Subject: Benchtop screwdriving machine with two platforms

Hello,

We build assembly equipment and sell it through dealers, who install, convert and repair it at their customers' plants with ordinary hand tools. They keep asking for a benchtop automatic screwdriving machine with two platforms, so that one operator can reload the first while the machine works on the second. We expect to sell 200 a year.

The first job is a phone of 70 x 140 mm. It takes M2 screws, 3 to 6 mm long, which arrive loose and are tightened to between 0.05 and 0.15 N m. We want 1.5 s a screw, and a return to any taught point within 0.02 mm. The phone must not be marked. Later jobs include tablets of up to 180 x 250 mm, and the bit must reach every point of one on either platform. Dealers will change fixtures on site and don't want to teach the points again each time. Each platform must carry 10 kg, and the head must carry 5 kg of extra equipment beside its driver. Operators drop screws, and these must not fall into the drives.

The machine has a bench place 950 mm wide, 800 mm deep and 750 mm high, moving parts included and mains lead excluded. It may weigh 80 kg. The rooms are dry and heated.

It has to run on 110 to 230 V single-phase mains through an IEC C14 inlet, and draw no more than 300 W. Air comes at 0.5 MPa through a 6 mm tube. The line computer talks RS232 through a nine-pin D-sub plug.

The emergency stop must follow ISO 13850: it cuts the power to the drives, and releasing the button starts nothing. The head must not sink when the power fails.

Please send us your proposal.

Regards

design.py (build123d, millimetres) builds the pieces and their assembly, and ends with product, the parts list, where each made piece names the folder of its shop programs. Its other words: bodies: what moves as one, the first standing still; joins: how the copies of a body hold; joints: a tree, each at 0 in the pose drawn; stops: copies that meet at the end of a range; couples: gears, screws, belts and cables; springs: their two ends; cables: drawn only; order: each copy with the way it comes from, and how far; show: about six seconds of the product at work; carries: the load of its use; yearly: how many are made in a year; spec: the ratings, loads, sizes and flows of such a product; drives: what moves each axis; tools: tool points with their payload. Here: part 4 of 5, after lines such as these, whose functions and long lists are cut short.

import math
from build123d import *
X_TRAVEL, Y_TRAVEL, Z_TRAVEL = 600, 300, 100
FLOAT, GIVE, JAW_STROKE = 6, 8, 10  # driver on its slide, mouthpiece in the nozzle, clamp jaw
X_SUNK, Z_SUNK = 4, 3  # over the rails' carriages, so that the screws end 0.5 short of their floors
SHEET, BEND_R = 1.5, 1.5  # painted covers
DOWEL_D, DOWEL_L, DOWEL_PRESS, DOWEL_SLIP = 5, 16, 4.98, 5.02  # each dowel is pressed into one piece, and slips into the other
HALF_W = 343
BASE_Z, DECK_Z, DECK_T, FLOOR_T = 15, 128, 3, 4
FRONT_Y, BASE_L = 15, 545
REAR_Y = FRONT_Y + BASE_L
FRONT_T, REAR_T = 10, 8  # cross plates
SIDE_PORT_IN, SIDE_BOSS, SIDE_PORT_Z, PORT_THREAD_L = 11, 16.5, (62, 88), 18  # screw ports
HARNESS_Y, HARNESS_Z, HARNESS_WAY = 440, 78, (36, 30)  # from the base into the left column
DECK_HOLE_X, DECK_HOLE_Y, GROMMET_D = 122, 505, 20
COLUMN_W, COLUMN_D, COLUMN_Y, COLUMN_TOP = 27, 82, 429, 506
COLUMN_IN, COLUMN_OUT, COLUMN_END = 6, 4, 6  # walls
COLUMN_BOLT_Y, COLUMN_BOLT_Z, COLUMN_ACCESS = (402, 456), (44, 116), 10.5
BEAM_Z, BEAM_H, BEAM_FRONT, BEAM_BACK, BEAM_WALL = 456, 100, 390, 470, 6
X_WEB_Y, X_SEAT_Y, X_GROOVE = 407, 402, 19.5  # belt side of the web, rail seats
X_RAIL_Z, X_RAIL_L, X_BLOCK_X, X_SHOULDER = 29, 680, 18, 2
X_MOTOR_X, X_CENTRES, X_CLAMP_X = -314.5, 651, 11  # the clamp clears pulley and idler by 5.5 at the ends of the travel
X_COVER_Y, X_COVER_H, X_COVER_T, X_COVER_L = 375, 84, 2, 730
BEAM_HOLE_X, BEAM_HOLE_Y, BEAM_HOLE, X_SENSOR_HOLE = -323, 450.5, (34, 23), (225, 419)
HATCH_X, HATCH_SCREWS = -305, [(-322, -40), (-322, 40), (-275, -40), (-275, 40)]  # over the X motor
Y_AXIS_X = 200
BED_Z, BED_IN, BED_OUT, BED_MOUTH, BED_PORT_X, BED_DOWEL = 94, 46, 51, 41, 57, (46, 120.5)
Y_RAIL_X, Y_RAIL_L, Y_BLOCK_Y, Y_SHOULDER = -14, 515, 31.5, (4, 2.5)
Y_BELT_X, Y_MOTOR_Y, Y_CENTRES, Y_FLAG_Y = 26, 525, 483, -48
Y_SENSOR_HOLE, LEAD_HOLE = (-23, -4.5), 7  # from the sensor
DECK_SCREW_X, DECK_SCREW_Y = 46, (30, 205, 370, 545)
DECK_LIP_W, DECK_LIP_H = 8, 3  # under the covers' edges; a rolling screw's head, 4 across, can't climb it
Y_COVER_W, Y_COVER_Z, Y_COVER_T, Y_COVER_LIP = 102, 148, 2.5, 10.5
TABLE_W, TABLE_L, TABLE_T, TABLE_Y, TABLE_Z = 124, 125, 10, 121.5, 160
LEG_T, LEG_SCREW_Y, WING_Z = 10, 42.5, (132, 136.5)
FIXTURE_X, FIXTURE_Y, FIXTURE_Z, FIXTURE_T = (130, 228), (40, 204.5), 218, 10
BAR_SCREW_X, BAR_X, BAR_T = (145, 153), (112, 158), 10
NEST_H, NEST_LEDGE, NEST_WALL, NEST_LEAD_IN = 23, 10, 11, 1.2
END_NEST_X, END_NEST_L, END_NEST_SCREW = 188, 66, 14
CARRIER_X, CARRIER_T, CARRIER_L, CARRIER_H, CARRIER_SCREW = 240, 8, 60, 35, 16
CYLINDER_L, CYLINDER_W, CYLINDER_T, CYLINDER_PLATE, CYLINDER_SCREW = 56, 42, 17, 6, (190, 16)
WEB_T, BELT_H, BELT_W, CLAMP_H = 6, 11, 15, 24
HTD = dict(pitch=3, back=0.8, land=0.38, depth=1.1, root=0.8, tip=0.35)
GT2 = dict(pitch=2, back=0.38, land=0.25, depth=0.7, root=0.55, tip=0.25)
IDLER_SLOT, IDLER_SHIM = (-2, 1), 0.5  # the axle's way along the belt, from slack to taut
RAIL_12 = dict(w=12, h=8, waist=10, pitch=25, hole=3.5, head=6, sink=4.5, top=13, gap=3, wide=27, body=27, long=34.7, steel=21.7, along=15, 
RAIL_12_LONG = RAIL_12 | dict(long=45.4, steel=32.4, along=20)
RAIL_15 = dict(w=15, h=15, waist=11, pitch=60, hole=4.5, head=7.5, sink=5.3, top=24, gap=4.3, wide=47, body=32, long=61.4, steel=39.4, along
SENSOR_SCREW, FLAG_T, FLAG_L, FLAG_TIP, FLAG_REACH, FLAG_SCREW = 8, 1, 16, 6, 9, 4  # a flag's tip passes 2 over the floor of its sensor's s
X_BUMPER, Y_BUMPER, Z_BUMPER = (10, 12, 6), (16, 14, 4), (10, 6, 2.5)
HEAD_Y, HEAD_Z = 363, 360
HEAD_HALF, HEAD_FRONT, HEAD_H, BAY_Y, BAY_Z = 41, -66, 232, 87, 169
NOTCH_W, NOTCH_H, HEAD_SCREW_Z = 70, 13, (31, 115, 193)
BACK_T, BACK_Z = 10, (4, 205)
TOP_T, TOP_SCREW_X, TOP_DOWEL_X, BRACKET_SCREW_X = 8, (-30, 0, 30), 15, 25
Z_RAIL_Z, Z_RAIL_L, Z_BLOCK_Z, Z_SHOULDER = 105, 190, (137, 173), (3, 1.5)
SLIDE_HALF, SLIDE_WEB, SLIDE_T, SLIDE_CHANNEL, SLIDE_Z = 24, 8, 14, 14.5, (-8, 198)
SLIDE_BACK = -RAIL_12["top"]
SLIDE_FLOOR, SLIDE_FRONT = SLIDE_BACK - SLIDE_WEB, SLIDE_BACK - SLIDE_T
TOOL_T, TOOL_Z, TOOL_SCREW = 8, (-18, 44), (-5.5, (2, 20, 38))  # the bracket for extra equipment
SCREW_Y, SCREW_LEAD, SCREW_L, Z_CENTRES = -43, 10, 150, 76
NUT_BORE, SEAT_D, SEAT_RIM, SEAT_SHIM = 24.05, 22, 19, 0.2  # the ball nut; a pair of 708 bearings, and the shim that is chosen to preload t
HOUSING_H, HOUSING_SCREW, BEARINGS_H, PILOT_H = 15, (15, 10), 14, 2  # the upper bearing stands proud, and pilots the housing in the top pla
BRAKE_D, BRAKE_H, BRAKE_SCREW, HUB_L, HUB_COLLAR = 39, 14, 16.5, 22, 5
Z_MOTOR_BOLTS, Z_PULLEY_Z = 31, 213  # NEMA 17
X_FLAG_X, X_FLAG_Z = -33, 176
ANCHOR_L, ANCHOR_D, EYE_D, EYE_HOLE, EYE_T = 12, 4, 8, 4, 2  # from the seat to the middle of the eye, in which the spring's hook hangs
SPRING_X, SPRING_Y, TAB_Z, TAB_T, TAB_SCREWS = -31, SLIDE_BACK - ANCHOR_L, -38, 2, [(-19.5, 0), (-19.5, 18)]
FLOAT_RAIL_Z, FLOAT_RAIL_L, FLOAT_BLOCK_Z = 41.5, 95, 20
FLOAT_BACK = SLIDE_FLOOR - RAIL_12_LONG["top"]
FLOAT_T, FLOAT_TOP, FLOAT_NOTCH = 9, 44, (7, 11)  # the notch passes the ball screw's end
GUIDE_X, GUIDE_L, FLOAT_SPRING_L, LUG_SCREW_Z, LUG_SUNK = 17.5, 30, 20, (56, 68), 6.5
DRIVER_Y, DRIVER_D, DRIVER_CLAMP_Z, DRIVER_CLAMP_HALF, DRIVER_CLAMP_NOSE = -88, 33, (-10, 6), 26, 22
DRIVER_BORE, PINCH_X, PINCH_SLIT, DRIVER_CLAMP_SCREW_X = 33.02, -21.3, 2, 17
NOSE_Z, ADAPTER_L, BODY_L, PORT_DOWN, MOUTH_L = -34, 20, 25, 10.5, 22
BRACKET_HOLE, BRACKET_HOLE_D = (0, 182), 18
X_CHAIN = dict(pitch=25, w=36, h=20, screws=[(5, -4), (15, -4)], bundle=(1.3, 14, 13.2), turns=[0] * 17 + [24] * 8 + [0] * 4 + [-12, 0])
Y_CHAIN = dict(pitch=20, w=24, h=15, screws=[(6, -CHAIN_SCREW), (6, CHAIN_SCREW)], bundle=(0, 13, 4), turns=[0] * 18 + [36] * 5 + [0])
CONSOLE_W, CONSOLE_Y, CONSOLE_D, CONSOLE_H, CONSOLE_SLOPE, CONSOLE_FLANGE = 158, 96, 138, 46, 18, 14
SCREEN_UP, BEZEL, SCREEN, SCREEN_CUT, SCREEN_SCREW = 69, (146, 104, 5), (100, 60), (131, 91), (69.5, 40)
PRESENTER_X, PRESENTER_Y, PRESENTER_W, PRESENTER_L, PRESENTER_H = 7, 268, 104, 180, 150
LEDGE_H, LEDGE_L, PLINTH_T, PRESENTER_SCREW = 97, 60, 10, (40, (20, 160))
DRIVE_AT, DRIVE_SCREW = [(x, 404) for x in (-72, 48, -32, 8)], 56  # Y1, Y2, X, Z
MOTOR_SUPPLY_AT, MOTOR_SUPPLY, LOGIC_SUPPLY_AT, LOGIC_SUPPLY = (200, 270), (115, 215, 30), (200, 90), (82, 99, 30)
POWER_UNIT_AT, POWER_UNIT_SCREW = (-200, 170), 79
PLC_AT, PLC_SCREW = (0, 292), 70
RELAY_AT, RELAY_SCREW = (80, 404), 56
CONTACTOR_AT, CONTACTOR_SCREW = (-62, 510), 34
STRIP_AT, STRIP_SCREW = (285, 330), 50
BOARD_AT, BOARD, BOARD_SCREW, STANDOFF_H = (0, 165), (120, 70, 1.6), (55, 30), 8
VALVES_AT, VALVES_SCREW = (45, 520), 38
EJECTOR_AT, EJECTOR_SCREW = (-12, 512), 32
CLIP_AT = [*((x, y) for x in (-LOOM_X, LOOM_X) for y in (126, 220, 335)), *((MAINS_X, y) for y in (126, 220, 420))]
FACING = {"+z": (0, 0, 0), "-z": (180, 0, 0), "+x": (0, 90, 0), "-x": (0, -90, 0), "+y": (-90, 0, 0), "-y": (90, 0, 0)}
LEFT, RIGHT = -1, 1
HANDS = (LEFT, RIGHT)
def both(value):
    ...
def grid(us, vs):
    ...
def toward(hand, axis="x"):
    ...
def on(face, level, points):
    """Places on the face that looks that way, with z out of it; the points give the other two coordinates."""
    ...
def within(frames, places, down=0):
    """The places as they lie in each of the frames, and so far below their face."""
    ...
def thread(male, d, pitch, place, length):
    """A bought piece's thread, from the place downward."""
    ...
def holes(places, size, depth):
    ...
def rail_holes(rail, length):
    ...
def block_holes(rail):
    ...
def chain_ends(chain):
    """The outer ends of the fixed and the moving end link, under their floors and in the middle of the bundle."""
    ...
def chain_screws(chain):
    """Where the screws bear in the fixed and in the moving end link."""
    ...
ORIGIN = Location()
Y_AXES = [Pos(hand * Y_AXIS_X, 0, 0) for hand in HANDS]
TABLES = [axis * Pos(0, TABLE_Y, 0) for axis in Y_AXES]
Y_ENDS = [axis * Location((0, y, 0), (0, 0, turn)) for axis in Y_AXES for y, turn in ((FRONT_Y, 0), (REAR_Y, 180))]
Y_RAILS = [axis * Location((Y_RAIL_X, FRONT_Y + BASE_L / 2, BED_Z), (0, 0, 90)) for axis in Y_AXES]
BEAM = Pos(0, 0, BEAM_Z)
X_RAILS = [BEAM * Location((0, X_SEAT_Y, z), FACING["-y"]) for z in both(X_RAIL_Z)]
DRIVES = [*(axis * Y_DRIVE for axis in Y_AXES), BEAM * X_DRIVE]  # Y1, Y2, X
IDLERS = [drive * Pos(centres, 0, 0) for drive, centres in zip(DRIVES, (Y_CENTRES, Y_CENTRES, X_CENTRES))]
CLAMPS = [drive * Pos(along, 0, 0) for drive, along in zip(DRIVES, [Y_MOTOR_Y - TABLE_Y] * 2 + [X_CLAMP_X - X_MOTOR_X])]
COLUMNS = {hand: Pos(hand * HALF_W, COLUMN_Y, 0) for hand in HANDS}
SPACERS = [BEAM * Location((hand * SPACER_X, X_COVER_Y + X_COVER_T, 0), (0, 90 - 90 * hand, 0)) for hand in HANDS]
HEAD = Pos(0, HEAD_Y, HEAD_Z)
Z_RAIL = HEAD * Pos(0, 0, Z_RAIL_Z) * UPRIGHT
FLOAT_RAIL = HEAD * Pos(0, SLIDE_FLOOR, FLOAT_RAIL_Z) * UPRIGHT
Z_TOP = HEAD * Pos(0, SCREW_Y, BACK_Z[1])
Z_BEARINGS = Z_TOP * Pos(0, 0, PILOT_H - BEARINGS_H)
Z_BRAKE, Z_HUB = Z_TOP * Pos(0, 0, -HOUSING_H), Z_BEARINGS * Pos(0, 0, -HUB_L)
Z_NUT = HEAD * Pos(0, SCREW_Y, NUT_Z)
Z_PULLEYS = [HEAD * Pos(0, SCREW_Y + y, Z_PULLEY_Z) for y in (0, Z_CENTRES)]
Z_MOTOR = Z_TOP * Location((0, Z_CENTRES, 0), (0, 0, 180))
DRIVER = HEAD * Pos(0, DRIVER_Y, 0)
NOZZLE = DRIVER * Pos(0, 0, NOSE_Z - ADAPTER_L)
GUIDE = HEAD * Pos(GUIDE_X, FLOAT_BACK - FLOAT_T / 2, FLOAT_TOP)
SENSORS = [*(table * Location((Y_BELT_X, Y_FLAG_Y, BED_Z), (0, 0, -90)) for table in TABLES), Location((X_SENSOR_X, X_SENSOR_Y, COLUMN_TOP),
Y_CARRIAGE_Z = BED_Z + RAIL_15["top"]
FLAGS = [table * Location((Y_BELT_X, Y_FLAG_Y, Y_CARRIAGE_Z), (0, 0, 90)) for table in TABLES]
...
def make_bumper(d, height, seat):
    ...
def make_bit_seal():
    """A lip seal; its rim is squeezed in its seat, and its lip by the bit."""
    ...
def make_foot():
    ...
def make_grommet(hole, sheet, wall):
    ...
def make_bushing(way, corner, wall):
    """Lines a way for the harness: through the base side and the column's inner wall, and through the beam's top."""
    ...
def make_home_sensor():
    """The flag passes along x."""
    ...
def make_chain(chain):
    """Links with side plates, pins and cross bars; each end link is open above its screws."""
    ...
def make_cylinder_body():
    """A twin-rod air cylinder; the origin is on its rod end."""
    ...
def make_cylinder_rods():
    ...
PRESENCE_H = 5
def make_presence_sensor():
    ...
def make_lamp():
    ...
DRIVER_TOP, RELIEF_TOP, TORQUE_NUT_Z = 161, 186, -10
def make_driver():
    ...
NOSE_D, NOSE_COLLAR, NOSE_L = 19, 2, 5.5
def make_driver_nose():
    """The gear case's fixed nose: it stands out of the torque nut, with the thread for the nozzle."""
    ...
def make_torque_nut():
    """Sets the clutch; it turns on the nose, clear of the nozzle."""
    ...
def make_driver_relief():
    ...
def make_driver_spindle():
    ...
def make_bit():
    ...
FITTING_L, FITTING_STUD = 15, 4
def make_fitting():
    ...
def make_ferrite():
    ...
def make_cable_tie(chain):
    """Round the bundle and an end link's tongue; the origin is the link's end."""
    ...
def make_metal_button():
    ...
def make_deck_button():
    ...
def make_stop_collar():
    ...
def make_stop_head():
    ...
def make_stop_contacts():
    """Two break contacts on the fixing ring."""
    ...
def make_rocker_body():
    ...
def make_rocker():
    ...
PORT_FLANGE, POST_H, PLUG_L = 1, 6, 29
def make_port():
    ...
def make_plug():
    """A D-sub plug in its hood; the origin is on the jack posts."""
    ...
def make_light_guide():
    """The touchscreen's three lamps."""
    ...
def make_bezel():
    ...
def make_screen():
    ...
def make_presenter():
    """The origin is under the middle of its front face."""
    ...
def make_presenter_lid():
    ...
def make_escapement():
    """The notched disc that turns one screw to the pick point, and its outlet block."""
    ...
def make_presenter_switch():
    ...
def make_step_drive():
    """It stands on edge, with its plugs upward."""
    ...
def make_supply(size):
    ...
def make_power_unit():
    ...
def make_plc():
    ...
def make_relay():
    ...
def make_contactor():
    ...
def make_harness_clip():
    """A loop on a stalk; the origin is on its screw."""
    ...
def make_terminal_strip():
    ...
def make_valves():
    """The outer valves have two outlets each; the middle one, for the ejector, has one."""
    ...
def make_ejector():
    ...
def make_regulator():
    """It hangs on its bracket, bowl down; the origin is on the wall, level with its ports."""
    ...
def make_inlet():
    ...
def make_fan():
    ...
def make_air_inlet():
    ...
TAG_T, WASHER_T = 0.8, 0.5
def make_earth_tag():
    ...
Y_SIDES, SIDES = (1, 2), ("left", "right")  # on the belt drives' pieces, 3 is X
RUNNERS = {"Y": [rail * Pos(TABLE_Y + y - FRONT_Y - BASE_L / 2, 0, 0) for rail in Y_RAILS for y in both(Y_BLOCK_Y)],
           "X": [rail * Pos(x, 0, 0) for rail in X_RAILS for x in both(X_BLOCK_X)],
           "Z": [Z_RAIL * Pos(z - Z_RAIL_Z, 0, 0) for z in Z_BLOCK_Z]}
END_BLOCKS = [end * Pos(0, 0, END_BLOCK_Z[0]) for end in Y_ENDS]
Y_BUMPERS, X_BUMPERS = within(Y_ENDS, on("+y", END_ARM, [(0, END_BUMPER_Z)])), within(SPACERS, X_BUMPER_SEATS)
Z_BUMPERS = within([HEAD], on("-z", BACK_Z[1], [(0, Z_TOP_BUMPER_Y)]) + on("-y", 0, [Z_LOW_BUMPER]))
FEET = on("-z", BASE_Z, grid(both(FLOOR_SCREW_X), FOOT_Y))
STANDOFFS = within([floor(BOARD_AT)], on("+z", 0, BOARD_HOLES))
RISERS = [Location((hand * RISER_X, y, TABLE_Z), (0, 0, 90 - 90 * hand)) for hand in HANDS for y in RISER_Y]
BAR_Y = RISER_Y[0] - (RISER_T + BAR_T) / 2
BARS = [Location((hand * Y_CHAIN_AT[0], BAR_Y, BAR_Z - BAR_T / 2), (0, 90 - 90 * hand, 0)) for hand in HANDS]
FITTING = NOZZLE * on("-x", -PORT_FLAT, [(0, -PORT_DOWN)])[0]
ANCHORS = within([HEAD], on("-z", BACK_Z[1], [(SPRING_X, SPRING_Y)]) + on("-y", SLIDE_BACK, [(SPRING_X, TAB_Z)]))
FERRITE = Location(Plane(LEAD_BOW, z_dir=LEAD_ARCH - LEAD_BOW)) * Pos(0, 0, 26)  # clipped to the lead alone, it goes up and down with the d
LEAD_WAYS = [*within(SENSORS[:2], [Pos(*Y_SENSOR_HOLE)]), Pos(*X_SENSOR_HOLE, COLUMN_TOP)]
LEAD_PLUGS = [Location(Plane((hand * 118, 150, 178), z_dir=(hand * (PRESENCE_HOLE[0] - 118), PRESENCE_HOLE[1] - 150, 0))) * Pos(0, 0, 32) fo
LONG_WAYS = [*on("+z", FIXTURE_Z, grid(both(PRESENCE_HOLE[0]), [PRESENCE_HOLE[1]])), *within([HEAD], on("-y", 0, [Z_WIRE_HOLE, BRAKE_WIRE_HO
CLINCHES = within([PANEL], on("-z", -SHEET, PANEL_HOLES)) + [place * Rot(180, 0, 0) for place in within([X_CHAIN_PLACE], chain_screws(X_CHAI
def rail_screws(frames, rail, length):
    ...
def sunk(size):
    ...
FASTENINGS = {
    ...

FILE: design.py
    "brake": ("Cap screw M3x20", within([Z_BRAKE], on("-z", -BRAKE_H, BRAKE_HOLES))),
    "Z motor": ("Cap screw M3x12", within([Z_MOTOR], on("+z", TOP_T, Z_MOTOR_HOLES))),
    "bracket": ("Button screw M4x8", within([HEAD], on("+y", BRACKET_BACK, BRACKET_HOLES))),
    "head cover": ("Button screw M3x6", [HEAD * place for hand in HANDS for place in on(toward(hand), hand * (HEAD_HALF + SHEET), grid([BACK_T / 2], HEAD_SCREW_Z))]),
    "Z slide": ("Cap screw M3x8", within([HEAD], on("-y", SLIDE_FLOOR, Z_BLOCK_HOLES), Z_SUNK)),
    "holder": ("Cap screw M4x45", within([Z_NUT], on("-y", HOLDER_FRONT, HOLDER_HOLES))),
    "ball nut": ("Cap screw M4x20", within([Z_NUT], on("+z", NUT_FLANGE, NUT_HOLES))),

    "Z flag": ("Button screw M3x6", within([HEAD], on("-y", SLIDE_FRONT - FLAG_T, Z_FLAG_HOLES))),
    "tab": ("Button screw M3x8", within([HEAD], on("+y", SLIDE_BACK + TAB_T, TAB_SCREWS))),
    "tool bracket": ("Cap screw M4x10", within([HEAD], on("+x", SLIDE_HALF + TOOL_T, [(SLIDE_BACK + y, z) for y, z in TOOL_HOLES]), sunk(4))),
    "lug": ("Cap screw M3x12", within([HEAD], on("+y", SLIDE_BACK, LUG_HOLES), LUG_SUNK)),
    "float rail": ("Cap screw M3x10", rail_screws([FLOAT_RAIL], RAIL_12_LONG, FLOAT_RAIL_L)),
    "float plate": ("Cap screw M3x12", within([HEAD], on("-y", FLOAT_BACK - FLOAT_T, FLOAT_BLOCK_HOLES))),
    "driver clamp": ("Cap screw M4x12", within([HEAD], on("+y", FLOAT_BACK, DRIVER_CLAMP_HOLES), sunk(4))),
    "pinch": ("Cap screw M4x30", within([DRIVER], on("-y", -DRIVER_CLAMP_NOSE, [(PINCH_X, sum(DRIVER_CLAMP_Z) / 2)]))),
}
for n, hand, table in zip(Y_SIDES, HANDS, TABLES):
    FASTENINGS |= {
        f"column {n}": ("Cap screw M6x20", on(toward(hand), hand * (HALF_W + COLUMN_IN), grid(COLUMN_BOLT_Y, COLUMN_BOLT_Z))),
        f"beam {n}": ("Cap screw M6x20", within([BEAM], on(toward(hand), hand * (HALF_W + COLUMN_IN), BEAM_PORTS))),
        f"Y rail {n}": ("Cap screw M4x16", rail_screws([Y_RAILS[n - 1]], RAIL_15, Y_RAIL_L)),
        f"Y carriage {n}": ("Cap screw M5x16", within([table], on("+z", WING_Z[1], Y_BLOCK_HOLES), sunk(5) + DECK_LIP_H)),
        f"clamp {n}": ("Cap screw M3x20", within([table], on("+z", WING_Z[1], Y_CLAMP_HOLES), sunk(3) + DECK_LIP_H)),
        f"flag {n}": ("Button screw M3x6", within([FLAGS[n - 1]], on("-z", -FLAG_T, FLAG_HOLES))),
        f"table {n}": ("Cap screw M4x12", within([table], on("+z", TABLE_Z, LEG_HOLES), sunk(4))),
        f"risers {n}": ("Cap screw M4x16", within([ORIGIN], on("-z", LEG_TOP, [(hand * x, y) for x, y in RISER_HOLES]), sunk(4))),
        f"fixture {n}": ("Cap screw M5x16", within([ORIGIN], on("+z", FIXTURE_Z, [(hand * x, y) for x, y in FIXTURE_HOLES]), sunk(5))),
        f"bar {n}": ("Cap screw M3x20", on("-y", BAR_Y - BAR_T / 2, [(hand * x, BAR_Z - BAR_T / 2) for x in BAR_SCREW_X])),
        f"chain end {n}": ("Button screw M3x8", within([Y_CHAIN_PLACES[n - 1]], chain_screws(Y_CHAIN)[1])),
        f"nests {n}": ("Cap screw M3x25", within([FRONT_NESTS[n - 1], REAR_NESTS[n - 1]], on("+z", NEST_H, END_NEST_HOLES), sunk(3)) + within(SIDE_NESTS[2 * n - 2:2 * n], on("+z", NEST_H, SIDE_NEST_HOLES), sunk(3))),
        f"cylinder {n}": ("Button screw M4x20", within([CYLINDERS[n - 1]], on("+z", CYLINDER_T / 2 + FIXTURE_T, CYLINDER_HOLES))),
        f"presence {n}": ("Button screw M3x10", [PRESENCES[n - 1] * Pos(0, 0, PRESENCE_H)]),
        f"carrier {n}": ("Cap screw M3x10", within([CARRIERS[n - 1]], on("+x", 0, CARRIER_HOLES), sunk(3))),
        f"jaw {n}": ("Cap screw M3x25", within([JAWS[n - 1]], on("+z", NEST_H, JAW_HOLES), sunk(3))),
    }

DOWELS = {  # the piece that they are pressed into, and their places
    "Beam-1": within([BEAM], on("-x", -HALF_W, BEAM_DOWELS) + on("+x", HALF_W, BEAM_DOWELS), COLUMN_GRIP),
    "X carriage-1": within([BEAM], on("-y", HEAD_Y + BACK_T, X_LEG_DOWELS), DOWEL_L / 2),
    "Back plate-1": within([HEAD], on("+z", BACK_Z[1], TOP_DOWELS), DOWEL_L / 2),
    **{f"Riser-{n}": within([riser], RISER_SEATS, DOWEL_L / 2) for n, riser in enumerate(RISERS, 1)},
}
for n, hand, side in zip(Y_SIDES, HANDS, SIDES):
    ends = [(hand * (HALF_W - SIDE_PORT_IN), SIDE_DOWEL_Z)]
    DOWELS |= {
        f"Base side {side}-1": within([ORIGIN], on("-y", FRONT_Y, ends) + on("+y", REAR_Y, ends), DOWEL_L / 2) + within([ORIGIN], on(toward(hand), hand * HALF_W, grid([COLUMN_Y], COLUMN_BOLT_Z)), COLUMN_GRIP),
        f"Y bed-{n}": within([Y_AXES[n - 1]], on("-y", FRONT_Y, BED_DOWELS) + on("+y", REAR_Y, BED_DOWELS), DOWEL_L / 2),
        f"Y carriage-{n}": within([TABLES[n - 1]], on("+z", LEG_TOP, LEG_DOWELS), DOWEL_L / 2),
    }


def dowels(*holders):
    """The names of the dowels that these pieces hold."""
    owners = [holder for holder, places in DOWELS.items() for _ in places]
    return [f"Dowel-{n}" for n, owner in enumerate(owners, 1) if owner in holders]


def fitted(screw):
    """All copies of one screw, in the order of the list."""
    shape = make_screw(screw)
    return [place * shape for name, places in FASTENINGS.values() if name == screw for place in places]


def screws(*fastenings):
    """The names of the copies that make these fastenings."""
    names, count = {}, {}
    for fastening, (screw, places) in FASTENINGS.items():
        first = count.get(screw, 0)
        count[screw] = first + len(places)
        names[fastening] = [f"{screw}-{first + k + 1}" for k in range(len(places))]
    return [name for fastening in fastenings for name in names[fastening]]


def copies(piece, *numbers):
    return [f"{piece}-{n}" for n in numbers]


def placed(shape, places, offset=ORIGIN):
    return [place * offset * shape for place in places]


def set_screw_place(pulley, length):
    return Location((pulley["bore"] / 2 - 0.5 + length, 0, pulley["hub"] / 2), FACING["+x"])


if __name__ == "__main__":
    column_cap, fascia_cheek, console_cheek, deck_button = make_column_cap(), make_fascia_cheek(), make_console_cheek(), make_deck_button()
    assembly = Compound(children=[
        Pos(-HALF_W, FRONT_Y, 0) * make_base_side_left(),  # Base side left-1
        Pos(HALF_W, FRONT_Y, 0) * make_base_side_right(),  # Base side right-1
        Pos(0, FRONT_Y, 0) * make_front_plate(),  # Front plate-1
        Pos(0, REAR_Y, 0) * make_rear_plate(),  # Rear plate-1
        SERVICE * make_service_hatch(),  # Service hatch-1
        Pos(0, 0, BASE_Z) * make_floor(),  # Floor-1
        *placed(make_foot(), FEET),  # Foot
        ORIGIN * make_fascia(),  # Fascia-1
        *placed(fascia_cheek, [Pos(-HALF_W, 0, 0), Pos(HALF_W - SHEET, 0, 0)]),  # Fascia cheek
        *placed(make_outer_deck(), [Location((-Y_AXIS_X - BED_MOUTH, REAR_Y, DECK_Z), (0, 0, 180)), Pos(Y_AXIS_X + BED_MOUTH, FRONT_Y, DECK_Z)]),  # Outer deck
        Pos(0, FRONT_Y, DECK_Z) * make_centre_deck(),  # Centre deck-1
        *placed(make_deck_lip(), [axis * Pos(x, FRONT_Y, DECK_Z) for axis in Y_AXES for x in both(DECK_SCREW_X)]),  # Deck lip
        *placed(make_hatch_bearer(), [DECK_HATCH * Location((0, 0, -DECK_T), (0, 0, 90 - 90 * hand)) for hand in HANDS]),  # Hatch bearer
        DECK_HATCH * make_deck_hatch(),  # Deck hatch-1
        *placed(make_grommet(GROMMET_D, DECK_T, 2), GROMMETS),  # Grommet
        *placed(make_grommet(LEAD_HOLE, WEB_T, 1), LEAD_WAYS),  # Lead grommet
        *placed(make_grommet(LEAD_HOLE, FIXTURE_T, 1), LONG_WAYS),  # Long grommet
        HEAD * on("+y", BRACKET_BACK, [BRACKET_HOLE])[0] * make_grommet(BRACKET_HOLE_D, SHEET, 2),  # Bracket grommet-1
        Location((BEAM_HOLE_X, BEAM_HOLE_Y, COLUMN_TOP), (0, 0, 90)) * make_bushing(BEAM_HOLE, 5, BEAM_WALL),  # Beam grommet-1
        Location((SIDE_BOSS - HALF_W, HARNESS_Y, HARNESS_Z), FACING["+x"]) * make_bushing(HARNESS_WAY, 6, SIDE_BOSS + COLUMN_IN),  # Harness grommet-1
        COLUMNS[LEFT] * make_column_left(),  # Column left-1
        COLUMNS[RIGHT] * make_column_right(),  # Column right-1
        *[COLUMNS[hand] * Location((0, 0, COLUMN_TOP), (0, 0, 90 - 90 * hand)) * column_cap for hand in HANDS],  # Column cap
        BEAM * make_beam(),  # Beam-1
        BEAM * Pos(HATCH_X, BEAM_BACK, 0) * make_motor_hatch(),  # Motor hatch-1
        BEAM * Pos(0, X_COVER_Y, 0) * make_x_cover(),  # X cover-1
        BEAM * Pos(0, 0, BEAM_H / 2) * make_slot_roof(),  # Slot roof-1
        *placed(make_cover_spacer(), SPACERS),  # Cover spacer
        *placed(make_rail(RAIL_12, X_RAIL_L), X_RAILS),  # X rail
        *placed(make_rail_block(RAIL_12), RUNNERS["X"]),  # X block
        BEAM * Pos(0, X_CARRIAGE_Y, 0) * make_x_carriage(),  # X carriage-1
        DRIVES[2] * Pos(0, 0, BELT_H) * make_belt(HTD, X_CENTRES, BELT_W),  # X belt-1
        *placed(make_stepper(NEMA_23), DRIVES, Pos(0, 0, -WEB_T)),  # Stepper
        *placed(make_stepper_shaft(NEMA_23), DRIVES, Pos(0, 0, -WEB_T)),  # Stepper shaft
        *placed(make_pulley(PULLEY_3M), DRIVES, Pos(0, 0, PULLEY_H)),  # Pulley
        *placed(make_set_screw(4, 4), DRIVES, Pos(0, 0, PULLEY_H) * set_screw_place(PULLEY_3M, 4)),  # Pulley set screw
        *placed(make_belt_clamp(), CLAMPS),  # Belt clamp
        *placed(make_belt_plate(), CLAMPS, Pos(0, BELT_LAND + BELT_SLIT, 0)),  # Belt plate
        *placed(make_tension_block(), IDLERS),  # Tension block
        *placed(make_idler_foot(), IDLERS),  # Idler foot
        *placed(make_idler(), IDLERS, Pos(0, 0, IDLER_H)),  # Idler
        *placed(make_ring(IDLER_CORE, 5, IDLER_L), IDLERS, Pos(0, 0, IDLER_H)),  # Idler core
        *placed(make_ring(7, 5.05, IDLER_SHIM), IDLERS, Pos(0, 0, IDLER_H + IDLER_L)),  # Idler shim
        *placed(make_home_sensor(), SENSORS),  # Home sensor
        *placed(make_lamp(), SENSORS, Pos(0, -4.5, 12)),  # Home lamp
        *placed(make_flag(), FLAGS),  # Flag
        Z_FLAG * make_z_flag(),  # Z flag-1
        *placed(make_bumper(*X_BUMPER), X_BUMPERS),  # X bumper
        *placed(make_bumper(*Y_BUMPER), Y_BUMPERS),  # Y bumper
        *placed(make_bumper(*Z_BUMPER), Z_BUMPERS),  # Z bumper
        *placed(make_y_bed(), Y_AXES, Pos(0, FRONT_Y, 0)),  # Y bed
        *placed(make_rail(RAIL_15, Y_RAIL_L), Y_RAILS),  # Y rail
        *placed(make_rail_block(RAIL_15), RUNNERS["Y"]),  # Y block
        *placed(make_belt(HTD, Y_CENTRES, BELT_W), DRIVES[:2], Pos(0, 0, BELT_H)),  # Y belt
        *placed(make_y_end_block(), END_BLOCKS),  # Y end block
        *placed(make_y_end_plate(), Y_ENDS, Pos(0, 0, DECK_Z)),  # Y end plate
        *placed(make_y_cover(), Y_AXES, Pos(0, FRONT_Y, Y_COVER_Z)),  # Y cover
        *placed(make_y_carriage(), TABLES, Pos(0, 0, Y_CARRIAGE_Z)),  # Y carriage
        *placed(make_dowel(), [place for places in DOWELS.values() for place in places]),  # Dowel
        *placed(make_table(), [table * Location((0, 0, TABLE_Z), (0, 0, 90 - 90 * hand)) for table, hand in zip(TABLES, HANDS)]),  # Table
        *placed(make_riser(), RISERS),  # Riser
        *placed(make_chain_bar(), BARS),  # Chain bar
        *placed(make_chain(Y_CHAIN), Y_CHAIN_PLACES),  # Y chain
        FIXTURES[LEFT] * make_fixture_plate_left(),  # Fixture plate left-1
        FIXTURES[RIGHT] * make_fixture_plate_right(),  # Fixture plate right-1
        *placed(make_front_nest(), FRONT_NESTS),  # Front nest
        *placed(make_rear_nest(), REAR_NESTS),  # Rear nest
        *placed(make_side_nest(), SIDE_NESTS),  # Side nest
        *placed(make_cylinder_body(), CYLINDER_BODIES),  # Clamp cylinder
        *placed(make_cylinder_rods(), CYLINDERS),  # Clamp rods
        *placed(make_jaw_carrier(), CARRIERS),  # Jaw carrier
        *placed(make_jaw(), JAWS),  # Jaw
        *placed(make_presence_sensor(), PRESENCES),  # Presence sensor
        *placed(make_lamp(), PRESENCES, Pos(0, -7.5, PRESENCE_H)),  # Presence lamp
        HEAD * make_back_plate(),  # Back plate-1
        HEAD * Pos(X_FLAG_X, BACK_T, X_FLAG_Z) * make_x_flag(),  # X flag-1
        Z_RAIL * make_rail(RAIL_12, Z_RAIL_L),  # Z rail-1
        *placed(make_rail_block(RAIL_12), RUNNERS["Z"]),  # Z block
        Z_TOP * make_top_plate(),  # Top plate-1
        Z_TOP * make_bearing_housing(),  # Bearing housing-1
        *placed(make_ring(12.5, 8, 7), [Z_BEARINGS, Z_BEARINGS * Pos(0, 0, 7)]),  # Screw inner ring
        *placed(make_ring(22, 12.7, 7), [Z_BEARINGS, Z_BEARINGS * Pos(0, 0, 7)]),  # Screw outer ring
        Z_BEARINGS * Pos(0, 0, -SEAT_SHIM) * make_ring(21.9, 16, SEAT_SHIM),  # Seat shim-1
        Z_BEARINGS * Pos(0, 0, BEARINGS_H) * make_ring(12, 8.1, 1),  # Screw shim-1
        Z_BEARINGS * Pos(0, 0, BEARINGS_H + 1) * make_nut(8, 13, 4),  # Lock nut-1
        Z_BRAKE * make_brake(),  # Z brake-1
        Z_HUB * make_brake_hub(),  # Brake hub-1
        Z_HUB * HUB_SCREW[0] * Pos(0, 0, -0.5) * make_set_screw(3, 3),  # Hub set screw-1
        Z_HUB * make_ball_screw(),  # Ball screw-1
        Z_NUT * make_ball_nut(),  # Ball nut-1
        Z_MOTOR * make_stepper(NEMA_17),  # Z stepper-1
        Z_PULLEYS[1] * Pos(0, 0, BACK_Z[1] - Z_PULLEY_Z) * make_stepper_shaft(NEMA_17),  # Z stepper shaft-1
        *placed(make_pulley(PULLEY_2M), Z_PULLEYS),  # Z pulley
        *placed(make_set_screw(3, 5), Z_PULLEYS, set_screw_place(PULLEY_2M, 5)),  # Z set screw
        Z_PULLEYS[0] * Location((0, 0, 11.5), (0, 0, 90)) * make_belt(GT2, Z_CENTRES, 6),  # Z belt-1
        HEAD * Pos(0, SLIDE_BACK, 0) * make_z_slide(),  # Z slide-1
        HEAD * Pos(0, SLIDE_BACK, 0) * make_tool_bracket(),  # Tool bracket-1
        Z_NUT * make_nut_holder(),  # Nut holder-1
        HEAD * Pos(0, SLIDE_BACK, 0) * make_spring_tab(),  # Spring tab-1
        *placed(make_spring_anchor(), ANCHORS),  # Spring anchor
        HEAD * on("+y", SLIDE_BACK + TAB_T, [(SPRING_X, TAB_Z)])[0] * make_nut(4, 7, 3.2),  # Nut M4-1
        EARTHS[-1] * Pos(0, 0, TAG_T + WASHER_T) * make_nut(4, 7, 3.2),  # Nut M4-2
        HEAD * Pos(SPRING_X, SPRING_Y, TAB_Z + EYE_HOLE / 2) * make_balance_spring(),  # Balance spring-1
        FLOAT_RAIL * make_rail(RAIL_12_LONG, FLOAT_RAIL_L),  # Float rail-1
        FLOAT_RAIL * Pos(FLOAT_BLOCK_Z - FLOAT_RAIL_Z, 0, 0) * make_rail_block(RAIL_12_LONG),  # Float block-1
        HEAD * Pos(0, FLOAT_BACK, 0) * make_float_plate(),  # Float plate-1
        GUIDE * make_float_lug(),  # Float lug-1
        GUIDE * make_float_spring(),  # Float spring-1
        GUIDE * Pos(0, 0, GUIDE_L) * make_shoulder_screw(),  # Guide screw-1
        DRIVER * make_driver_clamp(),  # Driver clamp-1
        DRIVER * make_driver(),  # Driver-1
        DRIVER * make_driver_nose(),  # Driver nose-1
        DRIVER * make_torque_nut(),  # Torque nut-1
        DRIVER * Pos(0, 0, DRIVER_TOP) * make_driver_relief(),  # Driver relief-1
        DRIVER * make_driver_spindle(),  # Driver spindle-1
        DRIVER * make_bit(),  # Bit-1
        NOZZLE * make_nozzle_adapter(),  # Nozzle adapter-1
        NOZZLE * Pos(0, 0, WEB_TOP - SEAL[1]) * make_bit_seal(),  # Bit seal-1
        NOZZLE * Pos(0, 0, -NOZZLE_NUT_H) * make_nut(BODY_THREAD[0], 17, NOZZLE_NUT_H),  # Nozzle nut-1
        NOZZLE * make_vacuum_body(),  # Vacuum body-1
        NOZZLE * Pos(0, 0, LIP_T - BODY_L) * make_mouthpiece(),  # Mouthpiece-1
        NOZZLE * Pos(0, 0, LIP_T + COLLAR_T - BODY_L) * make_mouthpiece_spring(),  # Mouthpiece spring-1
        FITTING * make_fitting(),  # Vacuum fitting-1
        HEAD * make_head_cover(),  # Head cover-1
        HEAD * Pos(-HEAD_HALF - SHEET, 0, 0) * make_head_cheek(),  # Head cheek-1
        HEAD * Pos(HEAD_HALF, 0, 0) * make_short_cheek(),  # Short cheek-1
        HEAD * make_chain_bracket(),  # Chain bracket-1
        HEAD * Pos(BRACKET_HALF, 0, 0) * make_bay_cheek(),  # Bay cheek-1
        X_CHAIN_PLACE * make_chain(X_CHAIN),  # X chain-1
        *placed(make_cable_tie(X_CHAIN), within([X_CHAIN_PLACE], chain_ends(X_CHAIN))),  # Cable tie
        *placed(make_cable_tie(Y_CHAIN), within(Y_CHAIN_PLACES, chain_ends(Y_CHAIN))),  # Small cable tie
        *placed(make_clinch_nut(), CLINCHES),  # Clinch nut
        FERRITE * make_ferrite(),  # Ferrite-1
        *placed(make_ring(10, 2.5, 30), LEAD_PLUGS),  # Lead plug
        CONSOLE * make_console_body(),  # Console body-1
        *placed(console_cheek, [CONSOLE * Pos(-CONSOLE_W / 2, 0, 0), CONSOLE * Pos(CONSOLE_W / 2 - SHEET, 0, 0)]),  # Console cheek
        PANEL * make_console_panel(),  # Console panel-1
        TOUCHSCREEN * make_bezel(),  # Touchscreen-1
        TOUCHSCREEN * Pos(0, 0, BEZEL[2] - 2) * make_screen(),  # Touchscreen glass-1
        TOUCHSCREEN * make_light_guide(),  # Touchscreen lamps-1
        PLINTH * make_plinth(),  # Plinth-1
        *placed(make_ring(9, 3.2, 0.8), within([PLINTH], on("+z", PLINTH_T, PLINTH_HOLES))),  # Plinth washer
        PRESENTER * make_presenter(),  # Presenter-1

        PRESENTER * Pos(0, 0, PRESENTER_H) * make_presenter_lid(),  # Presenter lid-1
        PRESENTER * make_escapement(),  # Presenter escapement-1
        PRESENTER * Pos(41, 42, LEDGE_H) * make_presenter_switch(),  # Presenter switch-1
        *placed(make_metal_button(), BUTTONS),  # Metal button
        *placed(make_nut(19, 22, 3), BUTTONS, Pos(0, 0, -SHEET - 3)),  # Metal button nut
        *placed(deck_button, RED_BUTTONS),  # Red button
        *placed(deck_button, GREEN_BUTTONS),  # Green button
        *placed(make_nut(16, 19, 3), RED_BUTTONS + GREEN_BUTTONS, Pos(0, 0, -DECK_T - 3)),  # Deck button nut
        STOP * make_stop_collar(),  # Stop collar-1
        STOP * make_stop_head(),  # Stop head-1
        STOP * Pos(0, 0, -SHEET) * make_stop_contacts(),  # Stop contacts-1
        ROCKER * make_rocker_body(),  # Mains switch-1
        ROCKER * make_rocker(),  # Mains rocker-1
        PORT * make_port(),  # Serial port-1
        *placed(make_hexagon_post(4.75, POST_H, 5), within([PORT], PORT_HOLES, -PORT_FLANGE)),  # Jack post
        *placed(make_nut(3, 5.5, 2.4), within([PORT], PORT_HOLES, SHEET + 2.4), Rot(0, 0, 30)),  # Nut M3
        PORT * Pos(0, 0, PORT_FLANGE + POST_H) * make_plug(),  # Serial plug-1
        *placed(make_step_drive(), [floor(at) for at in DRIVE_AT]),  # Step drive
        floor(MOTOR_SUPPLY_AT) * make_supply(MOTOR_SUPPLY),  # Motor supply-1
        floor(LOGIC_SUPPLY_AT) * make_supply(LOGIC_SUPPLY),  # Logic supply-1
        floor(POWER_UNIT_AT) * make_power_unit(),  # Driver power unit-1
        floor(PLC_AT) * make_plc(),  # PLC-1
        floor(RELAY_AT) * make_relay(),  # Stop relay-1
        floor(CONTACTOR_AT) * make_contactor(),  # Contactor-1
        *placed(make_harness_clip(), [floor(at) for at in CLIP_AT]),  # Harness clip
        floor(STRIP_AT) * make_terminal_strip(),  # Terminal strip-1
        *placed(make_earth_tag(), EARTHS),  # Earth tag
        *placed(make_ring(8, 4.3, WASHER_T), EARTHS, Pos(0, 0, TAG_T)),  # Earth washer
        EARTHS[-1] * Pos(0, 0, -SHEET) * make_clinch_stud(),  # Earth stud-1
        *placed(make_hexagon_post(5.5, STANDOFF_H, FLOOR_T), STANDOFFS),  # Standoff
        floor(BOARD_AT) * Pos(0, 0, STANDOFF_H) * make_interface_board(),  # Interface board-1
        floor(VALVES_AT) * make_valves(),  # Valve block-1
        floor(EJECTOR_AT) * make_ejector(),  # Ejector-1
        REGULATOR * make_regulator(),  # Regulator-1
        INLET * make_inlet(),  # Mains inlet-1
        FAN * make_fan(),  # Fan-1
        AIR * make_air_inlet(),  # Air inlet-1
        AIR * Pos(0, 0, -REAR_T - 4) * make_nut(14, 17, 4),  # Air inlet nut-1
        *fitted("Button screw M3x5"),  # Button screw M3x5
        *fitted("Button screw M3x6"),  # Button screw M3x6
        *fitted("Button screw M3x8"),  # Button screw M3x8
        *fitted("Button screw M3x10"),  # Button screw M3x10
        *fitted("Button screw M3x12"),  # Button screw M3x12
        *fitted("Button screw M4x6"),  # Button screw M4x6
        *fitted("Button screw M4x8"),  # Button screw M4x8
        *fitted("Button screw M4x20"),  # Button screw M4x20
        *fitted("Button screw M5x10"),  # Button screw M5x10
        *fitted("Button screw M5x35"),  # Button screw M5x35
        *fitted("Cap screw M3x8"),  # Cap screw M3x8
        *fitted("Cap screw M3x10"),  # Cap screw M3x10
        *fitted("Cap screw M3x12"),  # Cap screw M3x12
        *fitted("Cap screw M3x14"),  # Cap screw M3x14
        *fitted("Cap screw M3x20"),  # Cap screw M3x20
        *fitted("Cap screw M3x25"),  # Cap screw M3x25
        *fitted("Cap screw M4x10"),  # Cap screw M4x10
        *fitted("Cap screw M4x12"),  # Cap screw M4x12
        *fitted("Cap screw M4x16"),  # Cap screw M4x16
        *fitted("Cap screw M4x20"),  # Cap screw M4x20
        *fitted("Cap screw M4x30"),  # Cap screw M4x30
        *fitted("Cap screw M4x45"),  # Cap screw M4x45
        *fitted("Cap screw M5x10"),  # Cap screw M5x10
        *fitted("Cap screw M5x16"),  # Cap screw M5x16
        *fitted("Cap screw M6x20"),  # Cap screw M6x20
        *fitted("Countersunk screw M3x8"),  # Countersunk screw M3x8
        *fitted("Countersunk screw M3x12"),  # Countersunk screw M3x12
    ])


# ---------------------------------------------------------------- product

ANODISED, PAINT, NEST = "#a9c6cf anodised aluminium", "#b7dadd paint", "#b4611f plastic"
PROFILE, BILLET, STEEL, STAINLESS, LAMINATE = "aluminium 6063-T6", "aluminium 6061-T6", "steel DC01", "stainless steel 304", "phenolic laminate"
MADE = {
    (PROFILE, ANODISED): ["Base side left", "Base side right", "Column left", "Column right", "Beam", "X cover", "Y bed", "Y cover"],
    (BILLET, ANODISED): ["Outer deck", "Column cap", "Cover spacer", "X carriage", "Belt clamp", "Y end block", "Y end plate", "Y carriage", "Table", "Riser", "Chain bar", "Fixture plate left", "Fixture plate right", "Jaw carrier",
                         "Back plate", "Top plate", "Bearing housing", "Z slide", "Nut holder", "Float plate", "Float lug", "Driver clamp", "Nozzle adapter", "Plinth", "Slot roof", "Tool bracket"],
    (STEEL, PAINT): ["Fascia", "Fascia cheek", "Motor hatch", "Service hatch", "Head cover", "Head cheek", "Short cheek", "Console body", "Console cheek", "Console panel"],
    (STEEL, "dark grey paint"): ["Chain bracket", "Bay cheek"],
    (STEEL, "zinc steel"): ["Flag", "X flag", "Z flag", "Spring tab", "Belt plate"],
    ("mild steel S235", "zinc steel"): ["Front plate", "Floor", "Tension block"],
    ("mild steel S235", PAINT): ["Rear plate"],
    (STAINLESS, "#8fb0ba stainless steel"): ["Centre deck", "Deck hatch", "Hatch bearer", "Deck lip"],
    ("stainless steel 303", "stainless steel"): ["Idler foot", "Mouthpiece"],
    ("brass C360", "brass"): ["Vacuum body"],
    (LAMINATE, NEST): ["Front nest", "Rear nest", "Side nest", "Jaw"],
    ("spring steel", "steel"): ["Balance spring", "Float spring"],
    (STAINLESS, "steel"): ["Mouthpiece spring"],
    ("FR4", "green"): ["Interface board"],
}
pieces = {name: {"folder": name.lower().replace(" ", "_"), "material": material, "finish": finish} for (material, finish), names in MADE.items() for name in names}
pieces["Nozzle adapter"]["threads"] = [thread(False, *NOSE_THREAD, Pos(0, 0, ADAPTER_L), NOSE_THREAD_L), thread(False, *BODY_THREAD, Pos(0, 0, BODY_THREAD_L), BODY_THREAD_L)]
pieces["Vacuum body"]["threads"] = [thread(True, *BODY_THREAD, Pos(0, 0, NECK_L), NECK_L - BODY_TOP - NECK_RELIEF[1])]


def unit(name, parts):
    """The parts of one bought unit: material, finish, grams, and what more there is to say."""
    for part, (material, finish, grams, *more) in parts.items():
        pieces[part] = {"bought": name, "material": material, "finish": finish, "grams": grams, **(more[0] if more else {})}


def guide(name, prefix, rail, grams):
    unit(f"profile rail and carriage {name}", {f"{prefix} rail": ("bearing steel", "ground steel", grams[0]),
                                               f"{prefix} block": ("bearing steel", "ground steel", grams[1], {"threads": holes(on("+z", rail["top"], block_holes(rail)), rail["thread"], rail["deep"])})})


def post_threads(height, stud):
    return {"threads": [thread(True, 3, 0.5, ORIGIN, stud), thread(False, 3, 0.5, Pos(0, 0, height), height - 1)]}


def one_thread(male, d, pitch, top, length):
    return {"threads": [thread(male, d, pitch, Pos(0, 0, top), length)]}


for screw, _ in FASTENINGS.values():
    kind, size = screw.split(" M")
    pieces[screw] = {"bought": f"{SCREW_KINDS[kind]} M{size}", **({"finish": "zinc steel"} if kind == "Button screw" else {})}
for piece, standard in {"Pulley set screw": "ISO4026 M4x4", "Z set screw": "ISO4026 M3x5", "Hub set screw": "ISO4026 M3x3", "Dowel": "ISO2338 5x16", "Lock nut": "ISO4035 M8x0.75",
                        "Nut M3": "ISO4032 M3", "Nut M4": "ISO4032 M4", "Clinch nut": "CLINCH M3", "Earth stud": "STUD M4x10"}.items():
    pieces[piece] = {"bought": standard}
guide("miniature 12, standard, 680 long, two carriages", "X", RAIL_12, (441, 34))
guide("15, flanged, 515 long, two carriages", "Y", RAIL_15, (745, 170))
guide("miniature 12, standard, 190 long, two carriages", "Z", RAIL_12, (124, 34))
guide("miniature 12, long, 95 long", "Float", RAIL_12_LONG, (62, 54))
unit("NEMA stepper motor 23, 56 x 56, D shaft 8, 1.2 N m, 2.8 A", {"Stepper": ("laminated steel", "black paint", 680), "Stepper shaft": ("stainless steel 303", "ground steel", 27)})
unit("NEMA stepper motor 17, 42 x 40, D shaft 5, 0.42 N m, 1.5 A", {"Z stepper": ("laminated steel", "black paint", 272, {"threads": holes(on("+z", 0, Z_MOTOR_HOLES), 3, 4.5)}), "Z stepper shaft": ("stainless steel 303", "ground steel", 8)})
unit("timing pulley HTD 3M, 20 teeth, 15 mm belt, bore 8", {"Pulley": ("aluminium 6061", "aluminium", 13, {"threads": holes(on("+x", 8, [(0, PULLEY_3M["hub"] / 2)]), 4, 4)})})
unit("toothed idler HTD 3M, 20 teeth, 15 mm belt, on two ball bearings, bore 5", {"Idler": ("aluminium 6061", "aluminium", 11), "Idler core": ("bearing steel", "ground steel", 3)})
unit("timing pulley GT2, 20 teeth, 6 mm belt, bore 5", {"Z pulley": ("aluminium 6061", "aluminium", 6, {"threads": holes(on("+x", 8, [(0, PULLEY_2M["hub"] / 2)]), 3, 5.5)})})
unit("timing belt round-tooth 3 mm, 15 wide, endless, 1362 long", {"X belt": ("rubber", "black rubber", 45, {"flexible": True})})
unit("timing belt round-tooth 3 mm, 15 wide, endless, 1026 long", {"Y belt": ("rubber", "black rubber", 34, {"flexible": True})})
unit("timing belt round-tooth 2 mm, 6 wide, endless, 192 long", {"Z belt": ("rubber", "black rubber", 1.5, {"flexible": True})})
unit("ball screw and nut 12 x 10, thread 150 long, 3.6 kN", {"Ball screw": ("bearing steel", "bright steel", 150, one_thread(True, 8, 0.75, JOURNAL_L, 6)), "Ball nut": ("bearing steel", "grey steel", 137)})
unit("flat spring-applied brake 39 x 14 with hub, bore 8, 0.32 N m, 24 V 5 W", {"Z brake": ("steel", "blackened steel", 95), "Brake hub": ("steel", "steel", 12, {"threads": holes(HUB_SCREW, 3, 3)})})
unit("angular contact ball bearing 708, 8 x 22 x 7, sealed, paired face to face", {"Screw inner ring": ("bearing steel", "ground steel", 3.5), "Screw outer ring": ("bearing steel", "ground steel", 8.5)})
unit("shim ring 16 x 22 x 0.2", {"Seat shim": ("steel", "steel", 0.3)})
unit("large washer ISO7093 M3, 9 x 0.8", {"Plinth washer": ("steel", "zinc steel", 0.35)})
unit("serrated lock washer DIN 6798 M4, pressed flat", {"Earth washer": ("spring steel", "zinc steel", 0.14)})
unit("shim ring 8 x 12 x 1", {"Screw shim": ("steel", "steel", 0.5)})
unit("shim ring 5 x 7 x 0.5", {"Idler shim": ("steel", "steel", 0.07)})
unit("shoulder screw 4 x 30, M3", {"Guide screw": ("steel", "black steel", 4, one_thread(True, 3, 0.5, -GUIDE_L, 5))})
unit("anchor post with an eye for tension springs M4 x 12", {"Spring anchor": ("steel", "zinc steel", 3, one_thread(True, 4, 0.7, 0, 6))})
for axis, (d, height, _), grams in (("X", X_BUMPER, 0.8), ("Y", Y_BUMPER, 3), ("Z", Z_BUMPER, 0.4)):
    unit(f"polyurethane bumper {d} x {height}, 90 Shore A, screw hole M3", {f"{axis} bumper": ("TPU", "black rubber", grams)})
unit("tapered rubber foot, 30 across and 15 high, with a steel bush for an M5 screw", {"Foot": ("rubber", "black rubber", 10)})
unit("rubber grommet 16 x 20, for 3 mm sheet", {"Grommet": ("rubber", "black rubber", 1.3)})
unit("rubber grommet 5 x 7, for a 6 mm wall", {"Lead grommet": ("rubber", "black rubber", 0.25)})
unit("rubber grommet 5 x 7, for a 10 mm wall", {"Long grommet": ("rubber", "black rubber", 0.35)})
unit("rubber grommet 14 x 18, for 1.5 mm sheet", {"Bracket grommet": ("rubber", "black rubber", 0.9)})
unit("rubber cable bushing 34 x 23, 6 long", {"Beam grommet": ("rubber", "black rubber", 1.4)})
unit("rubber cable bushing 36 x 30, 22 long", {"Harness grommet": ("rubber", "black rubber", 3.7)})
unit("slotted optical sensor 24 V with lamp, slot 5", {"Home sensor": ("PBT-GF30", "black plastic", 1.8), "Home lamp": ("PC", "#e02040 plastic", 0.02)})
unit("cable chain 16 x 30, pitch 25, least radius 38, 32 links with swivelling end links and tie tongues", {"X chain": ("PA6-GF30", "black plastic", 227)})
unit("cable chain 11 x 18, pitch 20, least radius 28, 25 links with end links and tie tongues", {"Y chain": ("PA6-GF30", "black plastic", 100)})
unit("twin-rod air cylinder 10 x 10 with elbow speed controllers, 0.6 MPa", {"Clamp cylinder": ("aluminium", "aluminium", 100, {"threads": holes(on("+z", CYLINDER_T / 2, CYLINDER_HOLES), 4, CYLINDER_T)}),
                                                                       "Clamp rods": ("steel", "steel", 35, {"threads": holes(on("+x", JAW_STROKE + CYLINDER_PLATE, grid(both(CARRIER_SCREW), [0])), 3, CYLINDER_PLATE)})})
unit("flat reflective photoelectric sensor with background suppression, range 1 to 15 mm, NPN, 24 V, with lamp", {"Presence sensor": ("PBT-GF30", "black plastic", 2), "Presence lamp": ("PC", "#8cf060 plastic", 0.02)})
unit("electric screwdriver: DC motor, planetary gear, clutch and H4 bit, 30 V 35 W, 0.03 to 0.2 N m, 1000 rpm", {
    "Driver": ("ABS", "#2a1c20 plastic", 270), "Driver nose": ("aluminium", "aluminium", 16, one_thread(True, *NOSE_THREAD, NOSE_Z, NOSE_L)), "Torque nut": ("aluminium", "#5f8796 paint", 18),
    "Driver relief": ("PVC", "#7c9aa8 plastic", 4), "Driver spindle": ("steel", "steel", 34), "Bit": ("tool steel", "steel", 6)})
unit("push-in fitting M5 with gasket, for 6 mm tube", {"Vacuum fitting": ("brass", "chrome", 5, one_thread(True, 5, 0.8, 0, FITTING_STUD))})
unit("rotary lip seal 4 x 8 x 2, NBR", {"Bit seal": ("rubber NBR", "black rubber", 0.06)})
unit("panel nut M12 x 1", {"Nozzle nut": ("brass", "chrome", 3.5, one_thread(False, *BODY_THREAD, NOZZLE_NUT_H, NOZZLE_NUT_H))})
unit("clip-on ferrite 19 x 35 for 7 mm cable", {"Ferrite": ("ferrite", "#55707e plastic", 26)})
unit("latching in-line plug and socket, 3 poles, for a 2.5 mm lead", {"Lead plug": ("PA6", "black plastic", 2.5)})
unit("nylon tie 2.5 x 160, 80 N, drawn shut", {"Cable tie": ("PA6", "black plastic", 0.2, {"flexible": True})})
unit("nylon tie 2.5 x 100, 80 N, drawn shut", {"Small cable tie": ("PA6", "black plastic", 0.15, {"flexible": True})})
unit("touchscreen panel 4.3 inch, 24 V 4 W", {"Touchscreen": ("ABS", "#1c4660 plastic", 280, {"threads": holes(on("-z", 0, SCREEN_HOLES), 3, 4)}), "Touchscreen glass": ("glass", "#19d8f5 plastic", 9), "Touchscreen lamps": ("PC", "#f0f0c0 plastic", 0.3)})
unit("screw presenter for vacuum pick-up, with rail and disc for M2, 24 V 6 W", {
    "Presenter": ("steel", "#a4b8c0 paint", 4000, {"threads": holes(on("-z", 0, PRESENTER_HOLES), 4, 10)}), "Presenter lid": ("acrylic", "#23404c plastic", 18), "Presenter escapement": ("steel", "blackened steel", 190),
    "Presenter switch": ("ABS", "black plastic", 1)})
unit("stainless push button with a flat head, M19, 1 NO, 24 V 2 A", {"Metal button": ("stainless steel", "chrome", 25, one_thread(True, 19, 1, 0, 14))})
unit("panel nut M19 x 1", {"Metal button nut": ("brass", "chrome", 3.4, one_thread(False, 19, 1, 3, 3))})
unit("panel push button 16 mm, momentary, red, 3 A", {"Red button": ("PA6", "#b01830 plastic", 8, one_thread(True, 16, 1, 0, 12))})
unit("panel push button 16 mm, momentary, green, 3 A", {"Green button": ("PA6", "#10805a plastic", 8, one_thread(True, 16, 1, 0, 12))})
unit("panel nut M16 x 1", {"Deck button nut": ("brass", "chrome", 2.8, one_thread(False, 16, 1, 3, 3))})
unit("emergency stop button 22 mm, 40 mm head, twist release", {"Stop collar": ("zinc", "chrome", 28, one_thread(True, 22, 1.5, 0, 14)), "Stop head": ("PA6", "#d42030 plastic", 14)})
unit("contact block 2 NC, 6 A, on its fixing ring", {"Stop contacts": ("PA6", "black plastic", 32, one_thread(False, 22, 1.5, 0, 13))})
unit("snap-in mains switch with a red rocker, 2-pole, 16 A, 230 V", {"Mains switch": ("PA6 V0", "black plastic", 13), "Mains rocker": ("PC", "#7a1420 plastic", 2)})
unit("D-sub 9 panel socket, RS232", {"Serial port": ("steel", "zinc steel", 7)})
unit("D-sub jack post M3", {"Jack post": ("brass", "chrome", 0.9, post_threads(POST_H, 5))})
unit("D-sub 9 plug with hood", {"Serial plug": ("ABS", "#15161e plastic", 15)})
unit("microstepping drive, 20 to 50 V, 4.2 A", {"Step drive": ("aluminium", "black paint", 280)})
unit("switching power supply in a perforated case, 100 to 240 V in, 48 V, 200 W", {"Motor supply": ("aluminium", "aluminium", 660, {"threads": holes(supply_holes(MOTOR_SUPPLY), 4, 5)})})
unit("switching power supply in a perforated case, 100 to 240 V in, 24 V, 50 W", {"Logic supply": ("aluminium", "aluminium", 230, {"threads": holes(supply_holes(LOGIC_SUPPLY), 4, 5)})})
unit("screwdriver power supply, 100 to 240 V in, 30 V 48 W, with start input and torque-up output", {"Driver power unit": ("ABS V0", "dark grey plastic", 380)})
unit("PLC 24 V 8 W, 24 inputs, 16 outputs, four pulse axes, RS232", {"PLC": ("ABS V0", "light grey plastic", 650)})
unit("safety relay 24 V, two channels, monitored reset, 3 force-guided contacts 6 A", {"Stop relay": ("PA6 V0", "dark grey plastic", 190)})
unit("contactor, 4 poles, 20 A, 9 A at 48 V DC, with mirror contact, coil 24 V 3 W", {"Contactor": ("PA6 V0", "dark grey plastic", 225)})
unit("nylon standoff clip for a harness of 26 x 21, screwed", {"Harness clip": ("PA6", "white plastic", 8)})
unit("terminal strip 8 poles, 15 A 250 V", {"Terminal strip": ("PA6 V0", "black plastic", 75)})
unit("ring terminal M4, bare", {"Earth tag": ("copper", "tin", 0.6)})
unit("hexagon standoff M3 x 8, male", {"Standoff": ("brass", "brass", 1.6, post_threads(STANDOFF_H, FLOOR_T))})
unit("manifold with two solenoid valves 5/2, each with two coils at one end, which keep their position without power, and one 3/2, normally shut, spring return, 24 V 2.5 W a coil", {"Valve block": ("aluminium", "aluminium", 460)})
unit("vacuum ejector, nozzle 1.0, 24 l/min, with filter and vacuum switch, 24 V", {"Ejector": ("PBT-GF30", "light grey plastic", 70)})
unit("air filter and regulator with gauge, bowl, drain and bracket, 0.05 to 0.7 MPa", {"Regulator": ("aluminium", "dark grey paint", 150)})
unit("IEC appliance inlet C14, 6 A, with slow fuse 5 A and mains filter, screwed", {"Mains inlet": ("PA6 V0", "black plastic", 55)})
unit("fan 60 x 15, 24 V 2 W", {"Fan": ("PBT-GF30", "black plastic", 40)})
unit("bulkhead union for 6 mm tube, M14 x 1", {"Air inlet": ("brass", "chrome", 26, one_thread(True, 14, 1, 0, 20))})
unit("panel nut M14 x 1", {"Air inlet nut": ("brass", "chrome", 3.3, one_thread(False, 14, 1, 4, 4))})

UP, DOWN, FORE, AFT, PORTSIDE, STARBOARD = (0, 0, 1), (0, 0, -1), (0, -1, 0), (0, 1, 0), (-1, 0, 0), (1, 0, 0)


def point(place):
    return [round(v, 3) for v in place.position]


def normal(place, sign=1):
    return [round(sign * v, 6) for v in Plane(place).z_dir]


def put(names, way, travel=60):
    return {"put": [names] if isinstance(names, str) else names, "from": list(way), "travel": travel}


def along_axes(names, places, travel):
    """Steps that put these copies in, each along its own axis."""
    ways = {}
    for name, place in zip(names, places):
        ways.setdefault(tuple(v + 0 for v in normal(place)), []).append(name)
    return [put(names, way, travel) for way, names in ways.items()]


def drive_in(*fastenings):
    return [step for fastening in fastenings for screw, places in [FASTENINGS[fastening]] for step in along_axes(screws(fastening), places, int(screw.split("x")[-1]) + 10)]


def press_in(holder):
    return along_axes(dowels(holder), DOWELS[holder], DOWEL_L)


def screw_rail(fastening, rail, length, runners, along, shifts):
    """Screws down one half of a rail and then the other, with its carriages pushed clear by these shifts."""
    (step,), holes_at = drive_in(fastening), rail_holes(rail, length)
    halves = [[name for k, name in enumerate(step["put"]) if (holes_at[k % len(holes_at)] >= 0) == far] for far in (False, True)]
    return [{**step, "put": names, "aside": {runner: [shift * v for v in along] for runner in runners if shift}} for names, shift in zip(halves, shifts)]


def earth(way, *numbers):
    return [put(copies(piece, *numbers), way, 20) for piece in ("Earth tag", "Earth washer")]


def group(name, first, *steps):
    return {"group": name, "steps": [{"put": [first] if isinstance(first, str) else first}, *steps]}


def belt_drive(n, belt):
    """Builds the motor aside, then fits it, the idler, the clamp and the belt to the web."""
    out, back = normal(DRIVES[n - 1]), normal(DRIVES[n - 1], -1)
    motor = group(f"motor {n}", [f"Stepper-{n}", f"Stepper shaft-{n}"], put(f"Pulley-{n}", out), put(f"Pulley set screw-{n}", normal(DRIVES[n - 1] * Location((0, 0, 0), FACING["+x"])), 15))
    (grip,), blocks = drive_in(f"belt plate {n}"), {block: [-100, 0, 0] for block in copies("X block", 1, 2, 3, 4)}
    steps = [put(f"@motor {n}", back, 100), *drive_in(f"motor {n}"), put(f"Tension block-{n}", STARBOARD if n == 3 else back), put(f"Idler foot-{n}", out), put([f"Idler-{n}", f"Idler core-{n}"], out),
             put(f"Belt clamp-{n}", out),
             {"put": [belt], "in_place": "wound"},  # the endless belt is laid round the pulley and the idler while this is still off its axle
             put(f"Idler shim-{n}", out), *drive_in(f"axle {n}"), put(f"Belt plate-{n}", out), {**grip, "aside": blocks} if n == 3 else grip]
    return motor, steps


bodies = {
    "frame": [],
    "x carriage": ["X carriage-1", "Belt clamp-3", "Belt plate-3", "Back plate-1", "X flag-1", "Z rail-1", "Top plate-1", "Bearing housing-1", "Z brake-1", "Z stepper-1", "Z belt-1", "Spring anchor-1", "Balance spring-1",
                   "Home sensor-4", "Home lamp-4", "Head cover-1", "Head cheek-1", "Short cheek-1", "Chain bracket-1", "Bay cheek-1", "Seat shim-1", "Bracket grommet-1", "Cable tie-2",
                   *copies("Long grommet", 3, 4), *copies("Clinch nut", 7, 8), *copies("X block", 1, 2, 3, 4), *copies("Screw outer ring", 1, 2), *copies("Z bumper", 1, 2), *dowels("X carriage-1", "Back plate-1"),
                   *screws("X carriage", "X wings", "clamp 3", "belt plate 3", "back plate", "X flag", "Z rail", "top plate", "housing", "brake", "Z motor", "bracket", "head cover", "sensor 4", "Z bumper 1", "Z bumper 2", "X chain end")],
    "z slide": ["Z slide-1", "Tool bracket-1", "Nut holder-1", "Ball nut-1", "Z flag-1", "Spring tab-1", "Spring anchor-2", "Nut M4-1", "Float rail-1", "Float lug-1", "Float spring-1", *copies("Z block", 1, 2), *screws("Z slide", "holder", "ball nut", "Z flag", "tab", "lug", "float rail", "tool bracket")],
    "driver": ["Float block-1", "Float plate-1", "Guide screw-1", "Driver clamp-1", "Driver-1", "Driver nose-1", "Torque nut-1", "Driver relief-1", "Nozzle adapter-1", "Bit seal-1", "Nozzle nut-1", "Vacuum body-1", "Vacuum fitting-1",
               "Mouthpiece spring-1", "Ferrite-1", *screws("float plate", "driver clamp", "pinch")],
    "spindle": ["Driver spindle-1", "Bit-1"],
    "mouthpiece": ["Mouthpiece-1"],
    "ball screw": ["Ball screw-1", "Brake hub-1", "Hub set screw-1", "Screw shim-1", "Lock nut-1", "Z pulley-1", "Z set screw-1", *copies("Screw inner ring", 1, 2)],
    "z rotor": ["Z stepper shaft-1", "Z pulley-2", "Z set screw-2"],
}
# Z has its whole stroke everywhere but over the presenter and the fixtures, which its nozzle meets, and with X from -123 to 29, where the tool bracket meets the presenter 52 down.
joints = [
    {"name": "x", "type": "slide", "on": "frame", "moves": "x carriage", "at": [0, X_SEAT_Y, BEAM_Z], "axis": STARBOARD, "range": both(X_TRAVEL / 2), "flexes": "X chain-1"},
    {"name": "z", "type": "slide", "on": "x carriage", "moves": "z slide", "at": point(Z_RAIL), "axis": UP, "range": [-Z_TRAVEL, 0], "after": {"x": END_NEST_X}},
    {"name": "float", "type": "slide", "on": "z slide", "moves": "driver", "at": point(FLOAT_RAIL), "axis": UP, "range": [0, FLOAT]},
    {"name": "spindle", "type": "hinge", "on": "driver", "moves": "spindle", "at": point(DRIVER), "axis": DOWN},
    {"name": "mouthpiece", "type": "slide", "on": "driver", "moves": "mouthpiece", "at": point(NOZZLE), "axis": UP, "range": [0, GIVE]},
    {"name": "ball screw", "type": "hinge", "on": "x carriage", "moves": "ball screw", "at": point(Z_TOP), "axis": UP},
    {"name": "z rotor", "type": "hinge", "on": "x carriage", "moves": "z rotor", "at": point(Z_MOTOR), "axis": UP},
]
couples = [
    {"follows": "ball screw", "drive": "z", "ratio": -360 / SCREW_LEAD, "between": ["Ball screw-1", "Ball nut-1"], "unit": True},
    {"follows": "z rotor", "drive": "ball screw", "between": ["Z pulley-2", "Z pulley-1"], "belt": "Z belt-1"},
]
